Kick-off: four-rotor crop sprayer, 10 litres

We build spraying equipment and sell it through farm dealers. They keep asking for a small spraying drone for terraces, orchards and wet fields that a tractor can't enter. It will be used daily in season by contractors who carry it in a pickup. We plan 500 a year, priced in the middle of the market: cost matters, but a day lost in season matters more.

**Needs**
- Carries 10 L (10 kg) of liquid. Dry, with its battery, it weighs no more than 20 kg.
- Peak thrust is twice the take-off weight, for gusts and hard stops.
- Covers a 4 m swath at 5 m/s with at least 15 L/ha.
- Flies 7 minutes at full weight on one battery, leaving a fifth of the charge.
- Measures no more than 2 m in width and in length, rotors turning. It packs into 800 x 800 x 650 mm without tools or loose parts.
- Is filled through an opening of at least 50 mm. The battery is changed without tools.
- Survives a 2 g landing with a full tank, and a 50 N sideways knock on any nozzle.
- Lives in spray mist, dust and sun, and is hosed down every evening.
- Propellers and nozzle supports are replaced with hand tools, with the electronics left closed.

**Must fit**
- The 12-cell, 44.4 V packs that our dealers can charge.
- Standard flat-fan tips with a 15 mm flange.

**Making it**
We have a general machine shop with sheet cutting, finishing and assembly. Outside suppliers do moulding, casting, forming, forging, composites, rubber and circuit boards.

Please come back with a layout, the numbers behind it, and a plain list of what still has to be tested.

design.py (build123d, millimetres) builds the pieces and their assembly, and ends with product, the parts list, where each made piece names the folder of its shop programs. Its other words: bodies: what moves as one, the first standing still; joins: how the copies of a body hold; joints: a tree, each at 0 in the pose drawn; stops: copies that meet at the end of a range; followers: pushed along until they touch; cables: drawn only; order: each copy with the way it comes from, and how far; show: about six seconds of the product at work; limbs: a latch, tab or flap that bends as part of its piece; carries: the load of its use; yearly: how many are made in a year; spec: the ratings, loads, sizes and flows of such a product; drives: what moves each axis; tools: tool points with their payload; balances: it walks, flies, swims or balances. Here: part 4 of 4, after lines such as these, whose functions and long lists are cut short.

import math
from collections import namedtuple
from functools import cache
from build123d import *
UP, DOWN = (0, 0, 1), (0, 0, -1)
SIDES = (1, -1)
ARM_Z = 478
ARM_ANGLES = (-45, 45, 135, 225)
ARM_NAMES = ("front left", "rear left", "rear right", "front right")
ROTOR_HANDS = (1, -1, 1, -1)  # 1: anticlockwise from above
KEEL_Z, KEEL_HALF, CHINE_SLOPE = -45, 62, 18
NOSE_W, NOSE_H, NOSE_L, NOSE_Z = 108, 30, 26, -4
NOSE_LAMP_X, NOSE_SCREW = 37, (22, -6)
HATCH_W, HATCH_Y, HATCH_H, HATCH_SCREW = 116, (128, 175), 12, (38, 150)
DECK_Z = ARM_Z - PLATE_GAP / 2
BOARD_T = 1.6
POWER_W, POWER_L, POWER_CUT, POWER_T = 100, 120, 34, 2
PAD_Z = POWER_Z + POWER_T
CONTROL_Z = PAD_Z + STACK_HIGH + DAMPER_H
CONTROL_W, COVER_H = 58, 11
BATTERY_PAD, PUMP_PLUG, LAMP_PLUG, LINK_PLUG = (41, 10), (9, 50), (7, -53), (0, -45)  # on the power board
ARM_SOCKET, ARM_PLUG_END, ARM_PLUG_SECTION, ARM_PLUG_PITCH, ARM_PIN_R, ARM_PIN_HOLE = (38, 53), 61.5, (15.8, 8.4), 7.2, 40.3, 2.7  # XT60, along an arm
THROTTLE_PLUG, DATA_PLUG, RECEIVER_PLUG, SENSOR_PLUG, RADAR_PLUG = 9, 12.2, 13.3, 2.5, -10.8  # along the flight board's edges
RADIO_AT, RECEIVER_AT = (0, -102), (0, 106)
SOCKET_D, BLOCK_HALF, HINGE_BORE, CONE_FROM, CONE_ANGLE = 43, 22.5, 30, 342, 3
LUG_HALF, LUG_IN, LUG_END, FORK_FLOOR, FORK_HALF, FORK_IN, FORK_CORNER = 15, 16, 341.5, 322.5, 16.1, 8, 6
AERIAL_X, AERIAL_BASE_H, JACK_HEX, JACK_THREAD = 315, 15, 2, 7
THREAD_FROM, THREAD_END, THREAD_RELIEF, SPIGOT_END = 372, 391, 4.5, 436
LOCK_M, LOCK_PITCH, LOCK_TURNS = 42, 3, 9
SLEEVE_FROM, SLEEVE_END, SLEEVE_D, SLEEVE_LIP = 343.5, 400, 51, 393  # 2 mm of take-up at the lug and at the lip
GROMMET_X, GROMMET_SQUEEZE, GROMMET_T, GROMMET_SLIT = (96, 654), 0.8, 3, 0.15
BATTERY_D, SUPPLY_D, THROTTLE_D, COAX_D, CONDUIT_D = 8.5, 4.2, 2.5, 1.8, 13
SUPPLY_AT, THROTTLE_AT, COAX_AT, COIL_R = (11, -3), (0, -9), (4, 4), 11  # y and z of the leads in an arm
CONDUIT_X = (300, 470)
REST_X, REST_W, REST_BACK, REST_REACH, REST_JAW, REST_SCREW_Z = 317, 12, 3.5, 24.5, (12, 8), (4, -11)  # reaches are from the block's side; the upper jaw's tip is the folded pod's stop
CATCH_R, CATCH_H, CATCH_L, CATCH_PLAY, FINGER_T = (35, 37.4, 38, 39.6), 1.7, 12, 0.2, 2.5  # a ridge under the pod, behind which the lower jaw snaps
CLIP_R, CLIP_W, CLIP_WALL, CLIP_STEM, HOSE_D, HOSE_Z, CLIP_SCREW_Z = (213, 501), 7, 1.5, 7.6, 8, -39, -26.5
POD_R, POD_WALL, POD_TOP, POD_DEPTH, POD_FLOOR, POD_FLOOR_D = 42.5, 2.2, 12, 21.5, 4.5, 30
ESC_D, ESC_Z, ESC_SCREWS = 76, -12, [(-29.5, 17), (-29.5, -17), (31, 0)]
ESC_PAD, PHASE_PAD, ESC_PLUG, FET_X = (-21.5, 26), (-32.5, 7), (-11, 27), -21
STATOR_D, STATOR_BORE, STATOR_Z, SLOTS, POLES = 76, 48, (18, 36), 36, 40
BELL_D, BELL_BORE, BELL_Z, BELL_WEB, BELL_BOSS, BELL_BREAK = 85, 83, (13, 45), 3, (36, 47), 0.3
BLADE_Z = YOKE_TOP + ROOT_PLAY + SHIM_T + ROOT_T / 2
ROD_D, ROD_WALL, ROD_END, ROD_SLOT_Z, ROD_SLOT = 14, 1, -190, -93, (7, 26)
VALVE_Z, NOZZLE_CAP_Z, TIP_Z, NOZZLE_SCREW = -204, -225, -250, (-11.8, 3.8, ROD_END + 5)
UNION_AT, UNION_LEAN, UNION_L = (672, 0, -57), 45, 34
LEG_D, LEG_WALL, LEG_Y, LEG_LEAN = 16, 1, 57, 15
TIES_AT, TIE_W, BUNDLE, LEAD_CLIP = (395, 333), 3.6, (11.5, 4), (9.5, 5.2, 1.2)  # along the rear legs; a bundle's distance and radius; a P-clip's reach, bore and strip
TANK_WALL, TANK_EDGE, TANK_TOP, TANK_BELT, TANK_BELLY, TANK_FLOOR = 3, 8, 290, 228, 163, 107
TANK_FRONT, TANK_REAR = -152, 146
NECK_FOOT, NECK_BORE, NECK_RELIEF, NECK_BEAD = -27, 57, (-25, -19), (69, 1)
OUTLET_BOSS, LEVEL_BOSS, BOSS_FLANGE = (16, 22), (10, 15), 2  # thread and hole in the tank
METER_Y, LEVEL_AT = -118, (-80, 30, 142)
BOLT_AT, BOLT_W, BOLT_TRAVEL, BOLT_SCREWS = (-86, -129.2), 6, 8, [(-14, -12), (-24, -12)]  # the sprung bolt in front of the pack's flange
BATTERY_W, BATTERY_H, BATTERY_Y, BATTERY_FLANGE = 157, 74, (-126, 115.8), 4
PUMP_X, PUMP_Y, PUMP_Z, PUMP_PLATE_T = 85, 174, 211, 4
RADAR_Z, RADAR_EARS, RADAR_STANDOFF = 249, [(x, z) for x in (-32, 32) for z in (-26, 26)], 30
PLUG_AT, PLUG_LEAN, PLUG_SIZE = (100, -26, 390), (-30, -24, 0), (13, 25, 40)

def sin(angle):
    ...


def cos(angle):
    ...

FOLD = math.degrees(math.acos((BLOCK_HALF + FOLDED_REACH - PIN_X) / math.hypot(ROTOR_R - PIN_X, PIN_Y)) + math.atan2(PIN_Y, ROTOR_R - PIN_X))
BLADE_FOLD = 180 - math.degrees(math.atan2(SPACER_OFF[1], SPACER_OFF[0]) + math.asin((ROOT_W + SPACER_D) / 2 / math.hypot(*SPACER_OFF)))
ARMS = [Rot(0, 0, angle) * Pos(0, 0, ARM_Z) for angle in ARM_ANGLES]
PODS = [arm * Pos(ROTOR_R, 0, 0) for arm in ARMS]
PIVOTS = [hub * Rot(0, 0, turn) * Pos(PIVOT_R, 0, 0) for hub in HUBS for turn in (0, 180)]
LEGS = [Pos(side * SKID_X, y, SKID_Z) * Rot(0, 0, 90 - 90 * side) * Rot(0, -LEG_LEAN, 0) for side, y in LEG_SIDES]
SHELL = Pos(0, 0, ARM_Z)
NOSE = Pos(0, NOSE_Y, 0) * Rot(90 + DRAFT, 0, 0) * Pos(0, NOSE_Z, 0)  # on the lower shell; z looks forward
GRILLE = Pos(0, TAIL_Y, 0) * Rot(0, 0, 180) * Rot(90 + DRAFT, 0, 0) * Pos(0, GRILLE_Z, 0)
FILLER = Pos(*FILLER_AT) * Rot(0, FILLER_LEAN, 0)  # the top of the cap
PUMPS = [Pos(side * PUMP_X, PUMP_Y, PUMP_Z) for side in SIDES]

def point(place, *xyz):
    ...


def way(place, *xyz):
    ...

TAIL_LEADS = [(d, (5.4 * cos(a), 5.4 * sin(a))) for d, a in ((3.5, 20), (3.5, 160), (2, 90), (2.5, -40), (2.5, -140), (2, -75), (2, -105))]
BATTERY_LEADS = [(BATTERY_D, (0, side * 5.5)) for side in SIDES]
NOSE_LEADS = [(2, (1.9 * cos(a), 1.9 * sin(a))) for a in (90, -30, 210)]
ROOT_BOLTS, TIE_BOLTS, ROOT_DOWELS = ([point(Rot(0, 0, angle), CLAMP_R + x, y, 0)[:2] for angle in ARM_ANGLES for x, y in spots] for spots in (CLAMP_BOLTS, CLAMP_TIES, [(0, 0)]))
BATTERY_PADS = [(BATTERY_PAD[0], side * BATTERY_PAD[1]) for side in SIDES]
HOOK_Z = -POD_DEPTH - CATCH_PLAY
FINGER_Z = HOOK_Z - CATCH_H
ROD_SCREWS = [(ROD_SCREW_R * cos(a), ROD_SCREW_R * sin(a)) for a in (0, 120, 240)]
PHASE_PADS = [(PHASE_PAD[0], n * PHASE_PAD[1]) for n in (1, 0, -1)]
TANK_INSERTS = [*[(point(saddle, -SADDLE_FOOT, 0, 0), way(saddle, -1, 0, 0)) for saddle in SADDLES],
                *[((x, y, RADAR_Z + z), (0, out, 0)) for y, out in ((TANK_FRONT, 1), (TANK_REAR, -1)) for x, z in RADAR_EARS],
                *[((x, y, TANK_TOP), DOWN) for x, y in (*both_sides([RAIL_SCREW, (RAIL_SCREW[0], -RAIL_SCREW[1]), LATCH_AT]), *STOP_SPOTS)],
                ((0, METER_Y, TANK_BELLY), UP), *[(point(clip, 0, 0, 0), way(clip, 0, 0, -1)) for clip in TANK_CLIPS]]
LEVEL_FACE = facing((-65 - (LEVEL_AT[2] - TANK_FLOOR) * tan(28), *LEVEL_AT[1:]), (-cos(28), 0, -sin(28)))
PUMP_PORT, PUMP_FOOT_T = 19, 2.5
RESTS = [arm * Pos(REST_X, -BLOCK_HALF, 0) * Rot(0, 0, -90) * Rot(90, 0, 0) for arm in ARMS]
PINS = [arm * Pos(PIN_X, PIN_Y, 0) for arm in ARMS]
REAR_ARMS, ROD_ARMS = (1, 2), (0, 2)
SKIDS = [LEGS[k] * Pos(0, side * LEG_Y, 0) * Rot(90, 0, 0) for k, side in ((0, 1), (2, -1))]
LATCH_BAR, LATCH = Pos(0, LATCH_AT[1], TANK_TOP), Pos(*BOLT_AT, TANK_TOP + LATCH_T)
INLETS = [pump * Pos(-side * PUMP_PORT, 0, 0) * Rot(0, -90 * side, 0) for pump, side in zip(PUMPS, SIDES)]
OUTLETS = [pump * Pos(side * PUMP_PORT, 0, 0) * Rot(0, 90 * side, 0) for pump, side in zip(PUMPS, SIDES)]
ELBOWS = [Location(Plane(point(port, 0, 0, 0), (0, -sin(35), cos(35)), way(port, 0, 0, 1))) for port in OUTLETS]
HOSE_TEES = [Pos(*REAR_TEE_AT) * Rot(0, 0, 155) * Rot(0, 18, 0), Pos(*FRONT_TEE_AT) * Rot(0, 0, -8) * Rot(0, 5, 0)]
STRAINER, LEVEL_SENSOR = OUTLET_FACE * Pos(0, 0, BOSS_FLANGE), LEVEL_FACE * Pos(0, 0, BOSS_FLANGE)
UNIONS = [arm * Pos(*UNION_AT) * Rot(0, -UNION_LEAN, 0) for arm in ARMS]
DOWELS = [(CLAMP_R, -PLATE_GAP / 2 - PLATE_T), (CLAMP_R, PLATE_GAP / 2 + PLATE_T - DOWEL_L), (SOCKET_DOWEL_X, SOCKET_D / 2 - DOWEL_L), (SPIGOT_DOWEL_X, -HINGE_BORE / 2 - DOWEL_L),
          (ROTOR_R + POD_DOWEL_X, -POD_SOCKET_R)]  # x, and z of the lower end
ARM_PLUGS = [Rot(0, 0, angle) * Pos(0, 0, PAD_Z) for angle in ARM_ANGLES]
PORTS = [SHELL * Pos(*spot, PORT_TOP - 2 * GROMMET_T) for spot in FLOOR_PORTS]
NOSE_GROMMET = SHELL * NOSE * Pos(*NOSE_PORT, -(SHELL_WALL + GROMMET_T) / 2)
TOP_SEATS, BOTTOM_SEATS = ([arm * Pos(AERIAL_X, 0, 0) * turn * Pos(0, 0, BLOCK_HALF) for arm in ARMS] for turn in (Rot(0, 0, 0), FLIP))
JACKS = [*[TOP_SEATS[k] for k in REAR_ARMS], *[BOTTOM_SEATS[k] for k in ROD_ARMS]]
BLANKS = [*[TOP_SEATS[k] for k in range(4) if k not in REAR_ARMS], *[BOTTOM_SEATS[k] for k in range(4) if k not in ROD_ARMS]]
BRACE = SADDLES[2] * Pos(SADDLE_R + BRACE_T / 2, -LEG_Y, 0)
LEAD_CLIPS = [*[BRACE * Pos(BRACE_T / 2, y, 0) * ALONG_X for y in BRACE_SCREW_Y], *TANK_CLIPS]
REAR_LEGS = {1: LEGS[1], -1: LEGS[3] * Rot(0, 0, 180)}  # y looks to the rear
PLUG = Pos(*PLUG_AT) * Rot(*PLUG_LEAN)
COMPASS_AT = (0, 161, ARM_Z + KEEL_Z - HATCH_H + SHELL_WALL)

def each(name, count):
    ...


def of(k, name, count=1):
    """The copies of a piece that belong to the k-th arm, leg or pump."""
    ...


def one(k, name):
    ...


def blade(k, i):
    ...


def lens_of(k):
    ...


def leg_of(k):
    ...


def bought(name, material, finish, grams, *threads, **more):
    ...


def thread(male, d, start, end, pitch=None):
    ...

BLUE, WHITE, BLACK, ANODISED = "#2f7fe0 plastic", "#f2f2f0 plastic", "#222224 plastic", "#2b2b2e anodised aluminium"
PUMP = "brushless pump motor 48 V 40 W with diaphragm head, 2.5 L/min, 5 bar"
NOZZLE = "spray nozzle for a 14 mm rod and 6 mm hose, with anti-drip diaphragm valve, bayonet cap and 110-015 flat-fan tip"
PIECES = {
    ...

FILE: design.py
    "Flow meter": bought("turbine flow meter 5 V, 0.3 to 6 L/min, 8 mm push-in ports", "acetal", BLACK, 38, thread(True, 4, 0, 8)),
    "Level sensor": bought("optical liquid level sensor 5 V, M10x1, with its seal", "PPSU", "#77787a plastic", 6, thread(True, LEVEL_BOSS[0], 0, -10, 1)),
    "Pump": bought(PUMP, "aluminium and PP", BLACK, 290, *[thread(False, 10, (s * PUMP_PORT, 0, 0), (s * 9, 0, 0), 1) for s in SIDES]),
    "Pump rotor": bought(PUMP, "steel", "steel", 70),
    "Pump fitting": bought("push-in fitting M10x1, 8 mm tube, brass", "brass", "brass", 11, thread(True, 10, 0, -7, 1)),
    "Stem elbow": bought("push-in stem elbow 8 mm", "acetal", BLACK, 6),
    "Hose tee": bought("push-in tee 8 mm", "acetal", BLACK, 9),
    "Hose union": bought("push-in reducing union 8 to 6 mm", "acetal", BLACK, 5),
    "Suction tube": bought("polyurethane tube 8 x 5", "polyurethane", "clear", 2, tube=HOSE_D),
    "Nozzle body": bought(NOZZLE, "acetal", BLACK, 26),
    "Nozzle cap": bought(NOZZLE, "acetal", "#12c184 plastic", 5),
    "Nozzle tip": bought(NOZZLE, "acetal", "#12c184 plastic", 2),
}

ROOT_GROMMETS = ("Aerial grommet-1", "Aerial grommet-2", "Twin grommet-1", "Lead grommet-5")
BODIES, JOINTS, JOINS, STOPS_AT, DRIVES, LIMBS, FOLLOWERS = {"frame": []}, [], [], [], [], [], []
for k, name in enumerate(ARM_NAMES):
    arm, sleeve, rotor, catch = f"{name} arm", f"{name} sleeve", f"{name} rotor", f"{name} catch"
    dowels, rest, neighbour = of(k, "Arm dowel", len(DOWELS)), RESTS[(k + 1) % 4], one((k + 1) % 4, "Arm rest")
    BODIES[arm] = [*[one(k, piece) for piece in ("Outer hinge", "Arm tube", "Lead grommet", "Pod top", "Pod bottom", "Pod gasket", "Vent patch", "Heat pad", "Speed board", "Phase socket", "Phase plug",
                                                 "Stator carrier", "Stator", "Wave washer", "Rod socket", "Rod pin", "Drop rod", "Nozzle body", "Nozzle screw", "Nozzle nut", "Nozzle tip", "Nozzle cap", "Hose union")],
                   lens_of(k), *dowels[3:], of(k, "Hose clip", 2)[1], of(k, "Clip screw", 2)[1], of(k, "Clip nut", 2)[1], *of(k, "Hinge bush", 2), *of(k, "Lug screw", 4), *of(k, "Rim screw", 2),
                   *of(k, "Socket screw", 3), *of(k, "Board screw", 3), *of(k, "Carrier screw", 4), *of(k, "Winding", 2), *of(k, "Bearing outer ring", 2)]
    BODIES[sleeve] = [one(k, "Lock sleeve"), one(k, "Sleeve ring")]
    BODIES[rotor] = [*[one(k, piece) for piece in ("Motor bell", "Magnet ring", "Motor shaft", "Shaft spacer", "Bearing spacer", "Shaft washer", "Shaft screw", "Blade yoke", "Clamp plate")],
                     *of(k, "Bearing inner ring", 2), *of(k, "Hub spacer", 4), *of(k, "Hub screw", 4), *of(k, "Blade pin", 2), *of(k, "Blade bolt", 2), *of(k, "Friction ring", 2)]
    folded = {f"{name} lock": 360 * LOCK_TURNS, f"{name} blade 1": 85, f"{name} blade 2": -85}
    # The sleeve holds the arm spread; folded, its pod snaps into the neighbour's rest.
    JOINTS += [{"name": f"{name} fold", "type": "hinge", "on": "frame", "moves": arm, "at": point(PINS[k], 0, 0, 0), "axis": UP, "range": [0, FOLD], "after": folded,
                "holds_by": [one(k, "Pod bottom"), neighbour]},
               {"name": f"{name} lock", "type": "screw", "on": arm, "moves": sleeve, "at": point(ARMS[k], SLEEVE_END, 0, 0), "axis": way(ARMS[k], 1, 0, 0), "pitch": LOCK_PITCH,
                "range": [0, 360 * LOCK_TURNS], "comes_out": True, "holds_by": [one(k, "Sleeve ring"), one(k, "Arm tube")]},
               {"name": rotor, "type": "hinge", "on": arm, "moves": rotor, "at": point(PODS[k], 0, 0, STATOR_Z[0]), "axis": (0, 0, ROTOR_HANDS[k])}]
    LIMBS.append({"name": catch, "of": neighbour, "box": [(REST_BACK + 1.5, FINGER_Z - FINGER_T - 1, -REST_W), (REST_REACH + 1, HOOK_Z + 1, REST_W)],
                  "at": point(rest, REST_BACK + 1.5, FINGER_Z - FINGER_T / 2, 0), "axis": way(rest, 0, 0, -1), "range": [0, 6.5]})
    FOLLOWERS.append({"joint": catch, "between": [neighbour, one(k, "Pod bottom")], "toward": -1})
    STOPS_AT += [{"joint": f"{name} fold", "at": 0, "between": [one(k, "Outer hinge"), one(k, "Inner hinge")]},
                 {"joint": f"{name} fold", "at": FOLD, "between": [one(k, "Pod top"), neighbour]},
                 {"joint": f"{name} lock", "at": 360 * LOCK_TURNS, "between": [one(k, "Lock sleeve"), dowels[3]]}]
    for i in (0, 1):
        pivot, bush, washers = f"{name} blade {i + 1}", one(2 * k + i, "Blade bush"), of(2 * k + i, "Blade washer", 2)
        BODIES[pivot] = [blade(k, i), bush, *washers]
        JOINTS.append({"name": pivot, "type": "hinge", "on": rotor, "moves": pivot, "at": point(PIVOTS[2 * k + i], 0, 0, BLADE_Z), "axis": UP, "range": [-BLADE_FOLD, BLADE_FOLD],
                       "holds_by": [one(2 * k + i, "Friction ring"), washers[0]]})
        JOINS += [*[[bush, piece, "press"] for piece in (blade(k, i), *washers)], [one(2 * k + i, "Blade pin"), one(k, "Blade yoke"), "press"]]
    DRIVES.append({"joint": rotor, "by": [one(k, "Stator"), one(k, "Magnet ring")], "rated": 2.8, "peak": 5.1, "speed": 3800 * 6})
    JOINS += [*[[one(k, "Stub tube"), clamp, "clamp"] for clamp in of(k, "Root clamp", 2)], [one(k, "Stub tube"), one(k, "Inner hinge"), "clamp"],
              *[[dowel, piece, "press"] for dowel, piece in zip(dowels, (*of(k, "Root clamp", 2), one(k, "Inner hinge"), one(k, "Outer hinge"), one(k, "Pod bottom")))],
              [one(k, "Arm collar"), one(k, "Stub tube"), "press"], [one(k, "Outer hinge"), one(k, "Arm tube"), "glue"],
              *[[bush, one(k, "Outer hinge"), "press"] for bush in of(k, "Hinge bush", 2)],
              *[[clip, one(k, piece), "clamp"] for clip, piece in zip(of(k, "Hose clip", 2), ("Stub tube", "Arm tube"))],
              [ROOT_GROMMETS[k], one(k, "Stub tube"), "press"], [one(k, "Lead grommet"), one(k, "Arm tube"), "press"],
              [one(k, "Pod top"), one(k, "Arm tube"), "clamp"], [one(k, "Pod bottom"), one(k, "Arm tube"), "clamp"],
              *[[piece, one(k, "Pod bottom"), "glue"] for piece in (lens_of(k), one(k, "Heat pad"), one(k, "Vent patch"))],
              [one(k, "Stator"), one(k, "Stator carrier"), "glue"], [of(k, "Bearing outer ring", 2)[0], one(k, "Stator carrier"), "press"],
              [one(k, "Magnet ring"), one(k, "Motor bell"), "glue"], [one(k, "Motor shaft"), one(k, "Motor bell"), "press"],
              *[[ring, one(k, "Motor shaft"), "press"] for ring in of(k, "Bearing inner ring", 2)],
              [one(k, "Drop rod"), one(k, "Rod socket"), "glue"], [one(k, "Rod pin"), one(k, "Rod socket"), "press"], [one(k, "Nozzle body"), one(k, "Drop rod"), "clamp"],
              *[[one(k, piece), one(k, "Nozzle body"), "clamp"] for piece in ("Nozzle cap", "Nozzle tip")],  # by the cap's bayonet, which isn't drawn
              [one(k, "Phase plug"), one(k, "Pod top"), "glue"], [one(k, "Phase socket"), one(k, "Speed board"), "solder"],
              [one(k, "Arm socket"), "Power board-1", "solder"], [one(k, "Arm plug"), one(k, "Arm socket"), "press"],  # held by its split pins
              [one(k, "Skid pad"), one(k // 2, "Skid"), "press"], [one(k, "Leg seal"), one(k, "Leg socket"), "press"], [one(k, "Cable tie"), leg_of(k // 2 * 2 + 1), "tie"]]
for k, name in enumerate(("left pump", "right pump")):
    BODIES[name] = [one(k, "Pump rotor")]
    JOINTS.append({"name": name, "type": "hinge", "on": "frame", "moves": name, "at": point(PUMPS[k], 0, 0, 40), "axis": UP})
    DRIVES.append({"joint": name, "by": [one(k, "Pump"), one(k, "Pump rotor")], "rated": 0.1, "peak": 0.2, "speed": 3000 * 6})
    # Tubes and stems are held by the collets of their push-in fittings, not by a press fit
    JOINS += [[one(k, "Suction tube"), one(k, "Pump fitting"), "press"], [one(k, "Suction tube"), "Hose tee-1", "press"], [one(k, "Stem elbow"), one(k + 2, "Pump fitting"), "press"]]
BODIES["latch bolt"] = ["Latch bolt-1"]
JOINTS.append({"name": "battery latch", "type": "slide", "on": "frame", "moves": "latch bolt", "at": point(LATCH, 0, 0, 3.5), "axis": (-1, 0, 0), "range": [0, BOLT_TRAVEL]})
SEAM_SEALS = ["Front seal-1", "Rear seal-1", *each("Side seal", 2)]
JOINS += [["Compass-1", "Rear hatch-1", "glue"], ["Radio-1", "Lower plate-1", "glue"], ["Satellite receiver-1", "Lower plate-1", "glue"]]  # on foam tape, which peels off
JOINS += [*[[piece, "Nose housing-1", "glue"] for piece in ("Camera-1", *each("Headlamp", 2))], ["Rear grille-1", "Lower shell-1", "glue"],
          *[[grommet, "Lower plate-1", "snap"] for grommet in ("Port grommet-1", "Wide port grommet-1")], *[[nut, "Lower plate-1", "press"] for nut in each("Root nut", len(ROOT_BOLTS + TIE_BOLTS))],
          *[[piece, "Lower shell-1", "glue"] for piece in (*SEAM_SEALS, "Vent patch-5")], *[[f"{kind} grommet-1", "Lower shell-1", "press"] for kind in ("Tail", "Battery", "Nose")],
          *[[piece, "Tank-1", "weld"] for piece in ("Filler neck-1", "Outlet boss-1", "Sensor boss-1", *each("Tank insert", len(TANK_INSERTS)))],
          ["Cap seal-1", "Filler cap-1", "press"], ["Vent valve-1", "Filler cap-1", "snap"]]
# The unions, the two upper tees and the battery plug have no join: they hang in their hoses and leads, which are among the cables


def put(names, side=UP, travel=40):
    return {"put": [names] if isinstance(names, str) else names, "from": side, "travel": travel}


def group(name, first, *steps):
    return {"group": name, "steps": [{"put": [first] if isinstance(first, str) else first}, *steps]}


def arm_steps(k):
    """An arm is built whole, with its leads and their plugs; it is plugged in, set down on its dowel, and held by two bolts."""
    out, back, across, behind = (way(ARMS[k], *v) for v in ((1, 0, 0), (-1, 0, 0), (0, 1, 0), (0, -1, 0)))
    rings = [[f"Bearing outer ring-{2 * k + i}", f"Bearing inner ring-{2 * k + i}"] for i in (1, 2)]
    tag, dowels = ARM_NAMES[k], of(k, "Arm dowel", len(DOWELS))
    clip = lambda i, travel: [put(of(k, "Hose clip", 2)[i], out, travel), put(of(k, "Clip screw", 2)[i], across, 15), put(of(k, "Clip nut", 2)[i], behind, 10)]
    seats = [(f"{piece}-{n}", way(seat, 0, 0, 1)) for piece, places in (("Aerial jack", JACKS), ("Hole plug", BLANKS)) for n, seat in enumerate(places, 1) if seat in (TOP_SEATS[k], BOTTOM_SEATS[k])]
    return [
        group(f"{tag} bell", one(k, "Motor bell"), put(one(k, "Magnet ring"), DOWN), put(one(k, "Motor shaft"), UP, 50), put(one(k, "Shaft spacer"), DOWN), put(rings[1], DOWN), put(one(k, "Bearing spacer"), DOWN, 30)),
        group(f"{tag} motor", one(k, "Stator carrier"), put(rings[0], DOWN, 15), put(one(k, "Wave washer"), UP, 15), put([one(k, "Stator"), *of(k, "Winding", 2)]), put(f"@{tag} bell", UP, 50),
              put(one(k, "Shaft washer"), DOWN, 10), put(one(k, "Shaft screw"), DOWN, 20), put(one(k, "Phase plug"), DOWN, 10), put(one(k, "Pod top"), DOWN), put(of(k, "Carrier screw", 4), DOWN, 30)),
        group(f"{tag} board", one(k, "Speed board"), put(one(k, "Phase socket"), UP, 10)),
        group(f"{tag} pod", one(k, "Pod bottom"), put([one(k, "Heat pad"), one(k, "Vent patch")]), put(f"@{tag} board"), put(of(k, "Board screw", 3)), put(lens_of(k), out, 20), put(one(k, "Pod gasket"), UP, 15)),
        group(f"{tag} sleeve", one(k, "Lock sleeve"), {"put": [one(k, "Sleeve ring")], "in_place": "opened"}),
        group(f"{tag} outer arm", one(k, "Outer hinge"), put(of(k, "Hinge bush", 2)[0], UP, 25), put(of(k, "Hinge bush", 2)[1], DOWN, 25), put(one(k, "Arm tube"), out, 60),
              put(f"@{tag} sleeve", out, 330), put(dowels[3], DOWN, 15), *clip(1, 175), put(one(k, "Lead grommet"), out, 15), put(f"@{tag} pod", DOWN), put(dowels[4], DOWN, 15),
              put(f"@{tag} motor"), put(of(k, "Lug screw", 4), UP, 25), put(of(k, "Rim screw", 2), DOWN, 35)),
        group(f"{tag} arm", one(k, "Stub tube"), *clip(0, 105), put(one(k, "Arm collar"), back, 110), put(one(k, "Inner hinge"), out, 50), put(dowels[2], UP, 15), put(of(k, "Hinge screw", 2), behind, 20),
              put(one(k, "Arm rest"), behind, 20), put(of(k, "Rest screw", 2), behind, 35), put(of(k, "Knuckle screw", 2), UP, 15), *[put(piece, side, 15) for piece, side in seats],
              put(f"@{tag} outer arm", out, 50), put(one(k, "Hinge pin"), UP, 60), put(one(k, "Pin nut"), DOWN, 15), put(ROOT_GROMMETS[k], back, 45),
              *[step for half, dowel, side in zip(of(k, "Root clamp", 2), dowels, (DOWN, UP)) for step in (put(half, side, 25), put(dowel, side, 15))]),
        put(one(k, "Arm plug"), out, 15), put(f"@{tag} arm", UP, 60), put(of(len(ROOT_BOLTS) // 2 + k, "Root bolt", 2), UP, 60),
    ]


def rotor_steps(k):
    """Propeller and lance are each built whole, and are changed from outside."""
    tag, across, behind = ARM_NAMES[k], way(ARMS[k], 0, 1, 0), way(ARMS[k], 0, -1, 0)
    blades = [group(f"{tag} blade {i + 1}", blade(k, i), put(one(2 * k + i, "Blade bush"), UP, 20), *[put(washer, side, 10) for washer, side in zip(of(2 * k + i, "Blade washer", 2), (DOWN, UP))]) for i in (0, 1)]
    return [*blades,
            group(f"{tag} propeller", one(k, "Blade yoke"), put(of(k, "Blade pin", 2), DOWN, 30), put([*of(k, "Friction ring", 2), *of(k, "Hub spacer", 4)], UP, 25),
                  *[put(f"@{tag} blade {i}", UP, 45) for i in (1, 2)], put(one(k, "Clamp plate"), UP, 15), put(of(k, "Blade bolt", 2), UP, 20)),
            put(f"@{tag} propeller", UP, 30), put(of(k, "Hub screw", 4), UP, 35),
            group(f"{tag} lance", one(k, "Rod socket"), put(one(k, "Drop rod"), DOWN), put(one(k, "Rod pin"), across, 25), put([one(k, "Nozzle body"), one(k, "Nozzle tip"), one(k, "Nozzle cap")], DOWN, 30),
                  put(one(k, "Nozzle screw"), across, 15), put(one(k, "Nozzle nut"), behind, 10)),
            put(f"@{tag} lance", DOWN, 20), *[{"put": [screw], "path": [(0, 0, -12), way(ARMS[k], 5 * x, 5 * y, 0)]} for screw, (x, y) in zip(of(k, "Socket screw", 3), ROD_SCREWS)],
            put(one(k, "Hose union"), DOWN, 20)]


def leg_steps(k):
    down = way(LEGS[k], 0, 0, -1)
    return [group(f"leg socket {k + 1}", one(k, "Leg socket"), put(one(k, "Leg seal"), way(LEGS[k], 0, 0, 1), 20)), put(f"@leg socket {k + 1}", down), put(one(k, "Leg block"), UP, 50),
            put(of(k, "Leg screw", 2), UP, 60), put(leg_of(k), down), put(one(k, "Tank saddle"), down, 290)]


def side_steps(k):
    """One side of the landing gear, after the tank is hung."""
    out, inward, legs = way(LEGS[2 * k], 1, 0, 0), way(LEGS[2 * k], -1, 0, 0), (2 * k, 2 * k + 1)
    return [put([of(leg, "Tee half", 2)[1] for leg in legs], inward, 20), put(one(k, "Skid"), out, 30), put([of(leg, "Tee half", 2)[0] for leg in legs], out, 20),
            put([*of(k, "Tee screw", 4), *of(k, "Skid bolt", 4)], out, 35), put(of(k, "Tee nut", 8), inward, 15),
            *[put(pad, way(SKIDS[k], 0, 0, side), 130) for pad, side in zip(of(k, "Skid pad", 2), SIDES)]]


FORWARD, BACK = (0, -1, 0), (0, 1, 0)
NOSE_OUT, NOSE_IN = way(NOSE, 0, 0, 1), way(NOSE, 0, 0, -1)
ORDER = [
    {"put": ["Lower plate-1"]}, put(each("Root nut", len(ROOT_BOLTS + TIE_BOLTS)), DOWN, 10), put(["Port grommet-1", "Wide port grommet-1"], UP, 10),
    put(each("Low standoff", 4), UP, 15), put(each("Stack nut", 4), DOWN, 15),
    group("nose", "Nose housing-1", put("Camera-1", NOSE_IN), put(each("Headlamp", 2), NOSE_OUT, 20)),
    group("hatch", "Rear hatch-1", put("Compass-1")),
    group("lower shell", "Lower shell-1", put(["Tail grommet-1", "Battery grommet-1"], UP, 35), put("Nose grommet-1", NOSE_OUT, 10), put("Vent patch-5", way(GRILLE, 0, 0, -1), 15),
          put("@nose", NOSE_OUT, 20), put(each("Nose screw", 2), NOSE_IN, 15), put("Rear grille-1", way(GRILLE, 0, 0, 1), 15), put("@hatch", DOWN, 30), put(each("Hatch screw", 2), UP, 20)),
    put("@lower shell", DOWN, 70), put(each("Shell screw", 6), DOWN, 35), put(each("Frame post", 6), UP, 50), put(SEAM_SEALS, UP, 30),
    group("power board", "Power board-1", put(each("Arm socket", 4), UP, 10)), put("@power board"), put(each("High standoff", 4)), put(["Radio-1", "Satellite receiver-1"]),
    *[step for k in range(4) for step in arm_steps(k)], put(each("Damper", 4)), put("Flight board-1"), put("Flight cover-1"), put(each("Cover screw", 4)),
    *[step for k in range(4) for step in leg_steps(k)], put("Upper plate-1"), put([*each("Root bolt", len(ROOT_BOLTS)), *each("Block screw", 4)], UP, 60),
    *[step for k in (0, 1) for step in (put(one(k, "Side bar"), way(LEGS[2 * k], 1, 0, 0), 20), put(of(k, "Leg bolt", 2), way(LEGS[2 * k], 1, 0, 0)), put(of(k, "Leg nut", 2), way(LEGS[2 * k], -1, 0, 0), 10))],
    *[group(name, [one(k, "Pump"), one(k, "Pump rotor")], put(one(k, "Pump fitting"), way(INLETS[k], 0, 0, 1), 15), put(one(k + 2, "Pump fitting"), way(OUTLETS[k], 0, 0, 1), 15),
            put(one(k, "Stem elbow"), way(OUTLETS[k], 0, 0, 1), 20), put(one(k, "Suction tube"), way(INLETS[k], 0, 0, 1), 20)) for k, name in enumerate(("left pump", "right pump"))],
    group("pump set", "Pump plate-1", put("@left pump", BACK, 20), put(of(0, "Pump screw", 4), BACK), put("Hose tee-1", (-1, 0, 0), 20), put("@right pump", (-1, 0, 0), 80), put(of(1, "Pump screw", 4), BACK)),
    group("tank", "Tank-1", *[put(one(k, "Tank insert"), tuple(-v for v in along), 15) for k, (_, along) in enumerate(TANK_INSERTS)],
          put("Filler neck-1", way(FILLER, 0, 0, 1), 15), put("Outlet boss-1", BACK, 15), put("Outlet strainer-1", BACK, 30),
          put("Sensor boss-1", way(LEVEL_FACE, 0, 0, 1), 15), put("Level sensor-1", way(LEVEL_FACE, 0, 0, 1), 20), put("Flow meter-1", DOWN, 15),
          put(each("Battery rail", 2)), put(each("Rail screw", 4)), put(each("Battery stop", 2)), put(each("Stop screw", 2)),
          put("Latch bar-1"), put(each("Latch screw", 2)), put(["Latch body-1", "Latch bolt-1"]), put(each("Latch body screw", 2)),
          put("@pump set", BACK), put(each("Radar standoff", 4), BACK), put("Radar-2", BACK), put(of(1, "Radar screw", 4), BACK), put("Radar-1", FORWARD), put(of(0, "Radar screw", 4), FORWARD)),
    put("@tank", DOWN, 350), put(each("Saddle screw", 2), way(LEGS[0], 1, 0, 0), 50), put("Cross brace-1", way(LEGS[2], 1, 0, 0), 20), put(each("Brace screw", 2), way(LEGS[2], 1, 0, 0), 55),
    *[step for k, clip in enumerate(LEAD_CLIPS) for step in (put(one(k, "Lead clip"), way(clip, 0, 0, 1), 15), put(one(k, "Lead clip screw"), way(clip, 0, 0, 1), 15))],
    {"put": each("Cable tie", 4), "in_place": "tied"}, *side_steps(0), *side_steps(1), *[step for k in range(4) for step in rotor_steps(k)],
    put(each("Aerial base", 2)), put(each("Helix aerial", 2)), put(each("Rod aerial", 2), DOWN, 15), put(["Hose tee-2", "Hose tee-3"], DOWN, 20),
    put("Canopy-1", UP, 60), put(each("Canopy screw", 6), UP, 20),
    group("cap", "Filler cap-1", put("Cap seal-1", way(FILLER, 0, 0, -1), 25), put("Vent valve-1", way(FILLER, 0, 0, 1), 15)), put("@cap", way(FILLER, 0, 0, 1), 25),
    {**put("Battery-1", FORWARD, 290), "aside": {"Latch bolt-1": (-BOLT_TRAVEL, 0, 0)}}, put("Battery plug-1", (1, 0, 0), 20),
]


def cable(d, finish, *legs):
    """legs: (body, place, points); each point is (x, y, z) or (x, y, z, direction), in that place's frame."""
    spots = [(body, point(place, *p[:3]), way(place, *p[3]) if len(p) > 3 else None) for body, place, points in legs for p in points]
    through = []
    for k, (body, at, heading) in enumerate(spots):
        before, after = Vector(at) - Vector(spots[max(k - 1, 0)][1]), Vector(spots[min(k + 1, len(spots) - 1)][1]) - Vector(at)
        smooth = sum((step.normalized() / step.length for step in (before, after) if step.length), Vector())
        through.append([body, at, tuple(round(v, 4) for v in Vector(heading or smooth).normalized())])
    return {"d": d, "finish": finish, "through": through}


# Supply and wiring. The anti-spark plug is the hard disconnect; the radio's stop command cuts all four drives.
#   44.4 V, 88 A in hover with a full tank, 216 A peak: battery with its fuse, 300 A plug, two 6 AWG leads that are soldered into the power board.
#   44.4 V, 21 A in hover, 29 A rated, 54 A peak: XT60 plug, two 12 AWG leads in each arm, speed board with its current limit, MR60 plug, stator.
#   44.4 V, 1 A each, behind a 4 A fuse: power board, one lead to each pump, with its speed signal.
#   12 V, 1.2 A from the power board, behind a fuse of its own: headlamps and, through the flight board, radio and both radars; what lies outside has resettable fuses.
#   5 V, 1 A from the power board, behind a fuse of its own: flight board, and through it the receiver; the camera has a resettable fuse, and compass, flow meter and level sensor another, with a resistor that limits a short.
#   Signals: the flight board sends one throttle lead up each arm; its plugs differ in pin count wherever their pins differ; coaxial leads run from receiver and radio to the aerials' jacks.
RED, DARK, GREY, CLEAR_HOSE = "#c0281e rubber", "black rubber", "#d8d8d6 rubber", "#e8e8e6 plastic"
HERE = Location()

PLUG_Z = CONTROL_Z + BOARD_T + 2.5
CABLES = []


def wire(d, finish, *points):
    CABLES.append(cable(d, finish, ("frame", HERE, points)))


def coil(start, end, angle, quarters):
    """Points with their directions, a quarter turn apart, on a helix inside an arm."""
    step = (end - start) / quarters
    return [(start + n * step, COIL_R * cos(a), COIL_R * sin(a), (2 * step / math.pi, -COIL_R * sin(a), COIL_R * cos(a))) for n in range(1, quarters) for a in [angle + 90 * n]]


def through_arm(k, d, finish, spot, start, end):
    """A lead inside the tubes. It passes the hinge in the conduit, and lies in three loose turns beyond it; these give 105 mm of slack, and the fold takes 78."""
    arm, level, angle = f"{ARM_NAMES[k]} arm", (1, 0, 0), math.degrees(math.atan2(spot[1], spot[0]))
    bundled, (inner, outer), (first, last) = (2.6 * cos(angle), 2.6 * sin(angle) + 1), GROMMET_X, CONDUIT_X
    CABLES.append(cable(d, finish, *start, ("frame", ARMS[k], [(inner - 2, *spot, level), (inner + 2, *spot, level), (first - 4, *bundled, level), (FORK_FLOOR - 8, *bundled, level)]),
                        (arm, ARMS[k], [(THREAD_FROM, *bundled, level), (last, *bundled, level), *coil(last + 6, outer - 6, angle - 90, 13), (outer - 2, *spot, level), (outer + 2, *spot, level)]),
                        (arm, PODS[k], end)))


def arm_hose(k, *start):
    arm, level = f"{ARM_NAMES[k]} arm", (1, 0, 0)
    down = (sin(UNION_LEAN), 0, -cos(UNION_LEAN))
    CABLES.append(cable(HOSE_D, CLEAR_HOSE, ("frame", HERE, start), ("frame", ARMS[k], [(CLIP_R[0] - 8, 0, HOSE_Z, level), (CLIP_R[0] + 8, 0, HOSE_Z, level), (AERIAL_X - 10, 13, HOSE_Z - 2, level)]),
                        (arm, ARMS[k], [(410, 8, HOSE_Z - 2), (CLIP_R[1] - 8, 0, HOSE_Z, level), (CLIP_R[1] + 8, 0, HOSE_Z, level), (625, 0, HOSE_Z + 7, level)]),
                        (arm, UNIONS[k], [(0, 0, UNION_L / 2 + 2, DOWN), (0, 0, 3, DOWN)])))
    CABLES.append(cable(6, CLEAR_HOSE, (arm, UNIONS[k], [(0, 0, 2, DOWN), (0, 0, -UNION_L / 2 - 2, DOWN)]),
                        (arm, PODS[k], [(-6.5, 0, ROD_SLOT_Z, (0.45, 0, -0.9)), (0, 0, ROD_SLOT_Z - 28, DOWN), (0, 0, ROD_END - 6, DOWN)])))


for k, angle in enumerate(ARM_ANGLES):
    arm, level, on_board = f"{ARM_NAMES[k]} arm", (1, 0, 0), ESC_Z + BOARD_T
    for side, colour in zip(SIDES, (RED, DARK)):
        through_arm(k, SUPPLY_D, colour, (side * SUPPLY_AT[0], SUPPLY_AT[1]), [("frame", ARM_PLUGS[k], [(ARM_PLUG_END - 1, side * ARM_PLUG_PITCH / 2, ARM_PLUG_SECTION[1] / 2, level)])],
                    [(-35, side * 17, -3.5), (ESC_PAD[0], side * ESC_PAD[1], on_board + SUPPLY_D / 2, (1, side * 0.7, -0.5))])
    sx, sy = math.copysign(1, cos(angle)), math.copysign(1, sin(angle))
    through_arm(k, THROTTLE_D, DARK, THROTTLE_AT, [("frame", HERE, [(sx * CONTROL_W / 2, sy * THROTTLE_PLUG, PLUG_Z, (sx, 0, 0)), (sx * 39, sy * 26, PLUG_Z - 6)]), ("frame", ARMS[k], [(68, 0, 1)])],
                [(-44, 4, -3), (-38, 15, 2.5), (-23, 23, 2), (*ESC_PLUG, on_board + 3, (0.6, 0.1, -1))])
    # A corrugated conduit is tied on the leads; it keeps them off the bores' edges, and is too thick to be caught between the halves
    CABLES.append(cable(CONDUIT_D, BLACK, ("frame", ARMS[k], [(x, 0, 0, level) for x in (CONDUIT_X[0], FORK_FLOOR - 8)]), (arm, ARMS[k], [(x, 0, 0, level) for x in (THREAD_FROM, CONDUIT_X[1])])))
    for (x, y), colour in zip(PHASE_PADS, (RED, DARK, "#e0c020 rubber")):  # the winding's tails
        CABLES.append(cable(3.4, colour, (arm, PODS[k], [(x, y, z, UP) for z in (POD_TOP - 2, STATOR_Z[0] - 3)])))


def aerial_lead(k, lane, side, *start):
    """A coaxial lead up a stub, to the jack above (1) or under (-1) the hinge."""
    y, z, level = lane * COAX_AT[0], COAX_AT[1], (1, 0, 0)
    stations = [(GROMMET_X[0] - 4, y, z, level), (GROMMET_X[0] + 4, y, z, level), (230, 10 * lane, 4), (AERIAL_X - 8, 0, 8.5 * side, level)]
    CABLES.append(cable(COAX_D, DARK, ("frame", HERE, start), ("frame", ARMS[k], [*stations, (AERIAL_X, 0, (BLOCK_HALF - JACK_THREAD) * side, (0, 0, side))])))


for k, side in zip(REAR_ARMS, SIDES):
    aerial_lead(k, side, 1, (16 * side, RECEIVER_AT[1] - 18, DECK_Z + 8, FORWARD), (18 * side, 62, ARM_Z + 1), (28 * side, 42, ARM_Z + 2))
aerial_lead(0, 1, -1, (16, RADIO_AT[1] + 18, DECK_Z + 10, BACK), (18, -62, ARM_Z + 1), (28, -42, ARM_Z + 2))
aerial_lead(2, 1, -1, (-16, RADIO_AT[1] + 18, DECK_Z + 10, BACK), (-16, -50, ARM_Z + 4), (-34, -10, ARM_Z + 4), (-34, 26, ARM_Z + 2))

# Battery leads
for side, colour, (_, spot), pad in zip(SIDES, (RED, DARK), BATTERY_LEADS, BATTERY_PADS):
    plug_end = lambda z: (*point(PLUG, *spot, z), way(PLUG, 0, 0, 1))
    wire(BATTERY_D, DARK, (BATTERY_W / 2 - 2, -84, 335 - 5 * side, (1, 0.4, 0)), plug_end(3 - PLUG_SIZE[2] / 2))
    wire(BATTERY_D, colour, plug_end(PLUG_SIZE[2] / 2 - 3), *[(*point(PORTS[1], *spot, z), UP) for z in (0, 2 * GROMMET_T - 1)],
         (POWER_W / 2 + 1, 8.5 * side, PAD_Z + BATTERY_D / 2, (-1, 0.15 * side, 0)), (*pad, PAD_Z + BATTERY_D / 2, (-1, 0.15 * side, 0)))

# Avionics
wire(3, DARK, (*LINK_PLUG, PAD_Z + 4, UP), (0, -41, PLUG_Z - 6), (0, -CONTROL_W / 2, PLUG_Z, BACK))
wire(3, DARK, (-DATA_PLUG, -CONTROL_W / 2, PLUG_Z, FORWARD), (-8, -55, PLUG_Z - 8), (-6, RADIO_AT[1] + 18, DECK_Z + 12, FORWARD))
wire(3, DARK, (RECEIVER_PLUG, CONTROL_W / 2, PLUG_Z, BACK), (8, 55, PLUG_Z - 8), (6, RECEIVER_AT[1] - 18, DECK_Z + 10, BACK))
nose_lead = lambda n: [(*point(NOSE_GROMMET, *NOSE_LEADS[n][1], z), NOSE_OUT) for z in (-3, GROMMET_T + 2)]
wire(2, DARK, (DATA_PLUG, -CONTROL_W / 2, PLUG_Z, FORWARD), (6, -60, PLUG_Z - 7), (0, -115, ARM_Z + 2), *nose_lead(0), (*point(SHELL * NOSE, 0, 0, NOSE_L - 14), NOSE_OUT))
for n, side in enumerate(SIDES, 1):
    wire(2, RED, (LAMP_PLUG[0] * side, LAMP_PLUG[1], PAD_Z + 4, UP), (5 * side, -80, ARM_Z), (3 * side, -118, ARM_Z - 1), *nose_lead(n),
         point(SHELL * NOSE, 20 * side, 3, 8), (*point(SHELL * NOSE, NOSE_LAMP_X * side, 0, NOSE_L - 12), way(NOSE, 0.7 * side, 0, 0.7)))


def down_the_tail(n, finish, start, *rest):
    """A lead over the receiver, and down through plate, grommet and hatch."""
    d, spot = TAIL_LEADS[n]
    x, y, z = point(PORTS[0], *spot, 0)
    wire(d, finish, start, (2 * x, 84, ARM_Z + 2 + spot[1] / 2), (1.5 * x, 120, ARM_Z + 1 + spot[1] / 2), (x, y, DECK_Z + 2, DOWN),
         (x, y, ARM_Z + KEEL_Z - HATCH_H - 2 if len(rest) > 1 else z, DOWN), *rest)


def behind_leg(side, lane):
    """From the hatch to a rear leg, and down behind it through both ties."""
    leg, spot = REAR_LEGS[side], ((0, 13.2), (0, 9.6), (3.2, 9.3), (-3.2, 9.3))[lane]
    return [(30 * side, 128 - 4 * lane, 411), (92 * side, 98 - 3 * lane, 422), *[(*point(leg, *spot, z), way(leg, 0, 0, -1)) for z in TIES_AT]]


def in_clip(n, lane=0):
    reach, bore, strip = LEAD_CLIP
    return [(*point(LEAD_CLIPS[n], reach + 1.2 * lane, y, bore / 2 + strip), way(LEAD_CLIPS[n], 0, 1, 0)) for y in (-5, 5)]


def along_brace(lane):
    """Round the rear leg, through the clips on the brace, and round the tank's corner into the clip on its front."""
    return [point(BRACE, 3, -LEG_Y - 2, 34 + 3 * lane), *in_clip(1, lane), *in_clip(0, lane), (-174, -62, 256 - 2 * lane), (-147, -104, 232 - 2 * lane), (-111, -150, 211 - 2 * lane), *in_clip(2, lane)]


SIGNAL = lambda x: (x, CONTROL_W / 2, PLUG_Z, BACK)
for n, side in enumerate(SIDES):
    down_the_tail(n, DARK, (PUMP_PLUG[0] * side, PUMP_PLUG[1], PAD_Z + 4, UP), *behind_leg(side, 0), (134 * side, 116, 300), (108 * side, 158, 292),
                  (side * (PUMP_X + 8), PUMP_Y - 8, PUMP_Z + 66, (-side, 0.5, -1)))
down_the_tail(2, DARK, SIGNAL(SENSOR_PLUG + 2), (0, COMPASS_AT[1] - 8, COMPASS_AT[2] + 3.5, BACK))
down_the_tail(3, GREY, SIGNAL(RADAR_PLUG + 2.5), *behind_leg(1, 1), (132, 112, 304), (80, 144, 298), (30, 158, 288), (0, 166, 272), (0, TANK_REAR + PUMP_PLATE_T + RADAR_STANDOFF, RADAR_Z + 8, BACK))
down_the_tail(4, GREY, SIGNAL(RADAR_PLUG - 2.5), *behind_leg(-1, 1), *along_brace(-1), (-20, TANK_FRONT - 6, 202), (0, TANK_FRONT - 7, RADAR_Z - 31, UP))
down_the_tail(5, GREY, SIGNAL(SENSOR_PLUG), *behind_leg(-1, 2), (-152, 76, 270), (-150, 74, 228), *in_clip(3), (-113, 56, 150), (*point(LEVEL_SENSOR, 0, 0, 5), way(LEVEL_SENSOR, 0, 0, -1)))
down_the_tail(6, GREY, SIGNAL(SENSOR_PLUG - 2), *behind_leg(-1, 3), *along_brace(1), (-44, TANK_FRONT - 2, 186), (-32, -134, 158), (-11, METER_Y, TANK_BELLY - 8, (1, 0, 0)))

# Hoses: outlet, flow meter, suction tee, pumps; the left pump feeds the rear nozzles and the right pump the front ones
meter_port = lambda side, heading: [(6 * side, METER_Y + y, TANK_BELLY - 29.5, heading) for y in (6, 20)][::heading[1]]
wire(HOSE_D, CLEAR_HOSE, *[(*point(STRAINER, x, 0, 15), (1, 0, 0)) for x in (12, 26)], (58, 100, 113), (70, 72, 107), (52, 40, 102), (28, 10, 103), (14, -36, 125), *meter_port(1, FORWARD))
wire(HOSE_D, CLEAR_HOSE, *meter_port(-1, BACK), (-26, -60, 133), (-60, -22, 115), (-78, 30, 112), (-76, 90, 124), (-42, 152, 144), (0, PUMP_Y, PUMP_Z - 32, UP), (0, PUMP_Y, PUMP_Z - 8, UP))
REAR_TEE, FRONT_TEE = HOSE_TEES
branch = lambda tee: [(*point(tee, 0, 0, z), way(tee, 0, 0, 1)) for z in (-24, -6)]
spout = lambda elbow: [(*point(elbow, x, 0, 28), way(elbow, 1, 0, 0)) for x in (6, 19)]
leave = lambda tee, side: [(*point(tee, side * x, 0, 0), way(tee, side, 0, 0)) for x in (6, 22)]
wire(HOSE_D, CLEAR_HOSE, *spout(ELBOWS[0]), (144, 112, 292), (122, 114, 360), *branch(REAR_TEE))
wire(HOSE_D, CLEAR_HOSE, *spout(ELBOWS[1]), (-146, 125, 300), (-116, 90, 380), (-94, 20, 400), (-90, -70, 385), *branch(FRONT_TEE))
arm_hose(1, *leave(REAR_TEE, -1))
arm_hose(2, *leave(REAR_TEE, 1), (30, 178, 414), (-30, 178, 414), (-85, 142, 424))
arm_hose(3, *leave(FRONT_TEE, -1))
arm_hose(0, *leave(FRONT_TEE, 1), (0, -138, 426), (70, -122, 428))


def all_arms(values):
    return {f"{name} {joint}": value for name in ARM_NAMES for joint, value in values.items()}


SHOW = [{"move": all_arms({"lock": 360 * LOCK_TURNS, "blade 1": 85, "blade 2": -85}), "seconds": 0.8},
        {"move": all_arms({"fold": FOLD}), "seconds": 1.2},
        {"move": all_arms({"fold": 0}), "seconds": 1.2},
        {"move": all_arms({"lock": 0, "blade 1": 0, "blade 2": 0}), "seconds": 0.8},
        {"light": True, "seconds": 0.2},
        {"move": {**all_arms({"rotor": 2160}), "left pump": 2160, "right pump": 2160}, "seconds": 2.5, "steady": True}]

product = {
    "name": "Four-rotor crop sprayer, 10 L",
    "yearly": 500,
    "pieces": PIECES,
    "bodies": BODIES,
    "joins": JOINS,
    "joints": JOINTS,
    "stops": STOPS_AT,
    "limbs": LIMBS,
    "followers": FOLLOWERS,
    "drives": DRIVES,
    "tools": [{"on": "Tank-1", "at": (0, 0, TANK_BELT), "payload_kg": 10}],
    "balances": True,
    "cables": CABLES,
    "order": ORDER,
    "show": SHOW,
    "carries": [{"on": ["Tank-1"], "newtons": 100}],
    "spec": {"grams": 16400,
             "volts": 44.4,
             "loads": [{"in": "Tank-1", "bar": 0.03},  # the valve in the cap lets air in and out; only the hoses behind the pumps are under pressure
                       {"on": "Motor bell-1", "newtons": 144, "way": UP, "at": point(PODS[0], 0, 0, BELL_BOSS[1])}],
             "flows": [{"of": "water", "bar": 0.03, "in": point(FILLER, 0, 0, NECK_FOOT), "out": point(STRAINER, 19, 0, 15), "bore": 5},
                       {"of": "water", "bar": 3, "in": point(PODS[0], 0, 0, ROD_END - 8), "out": point(PODS[0], 0, 0, TIP_Z + 2), "bore": 0.9}]},
}
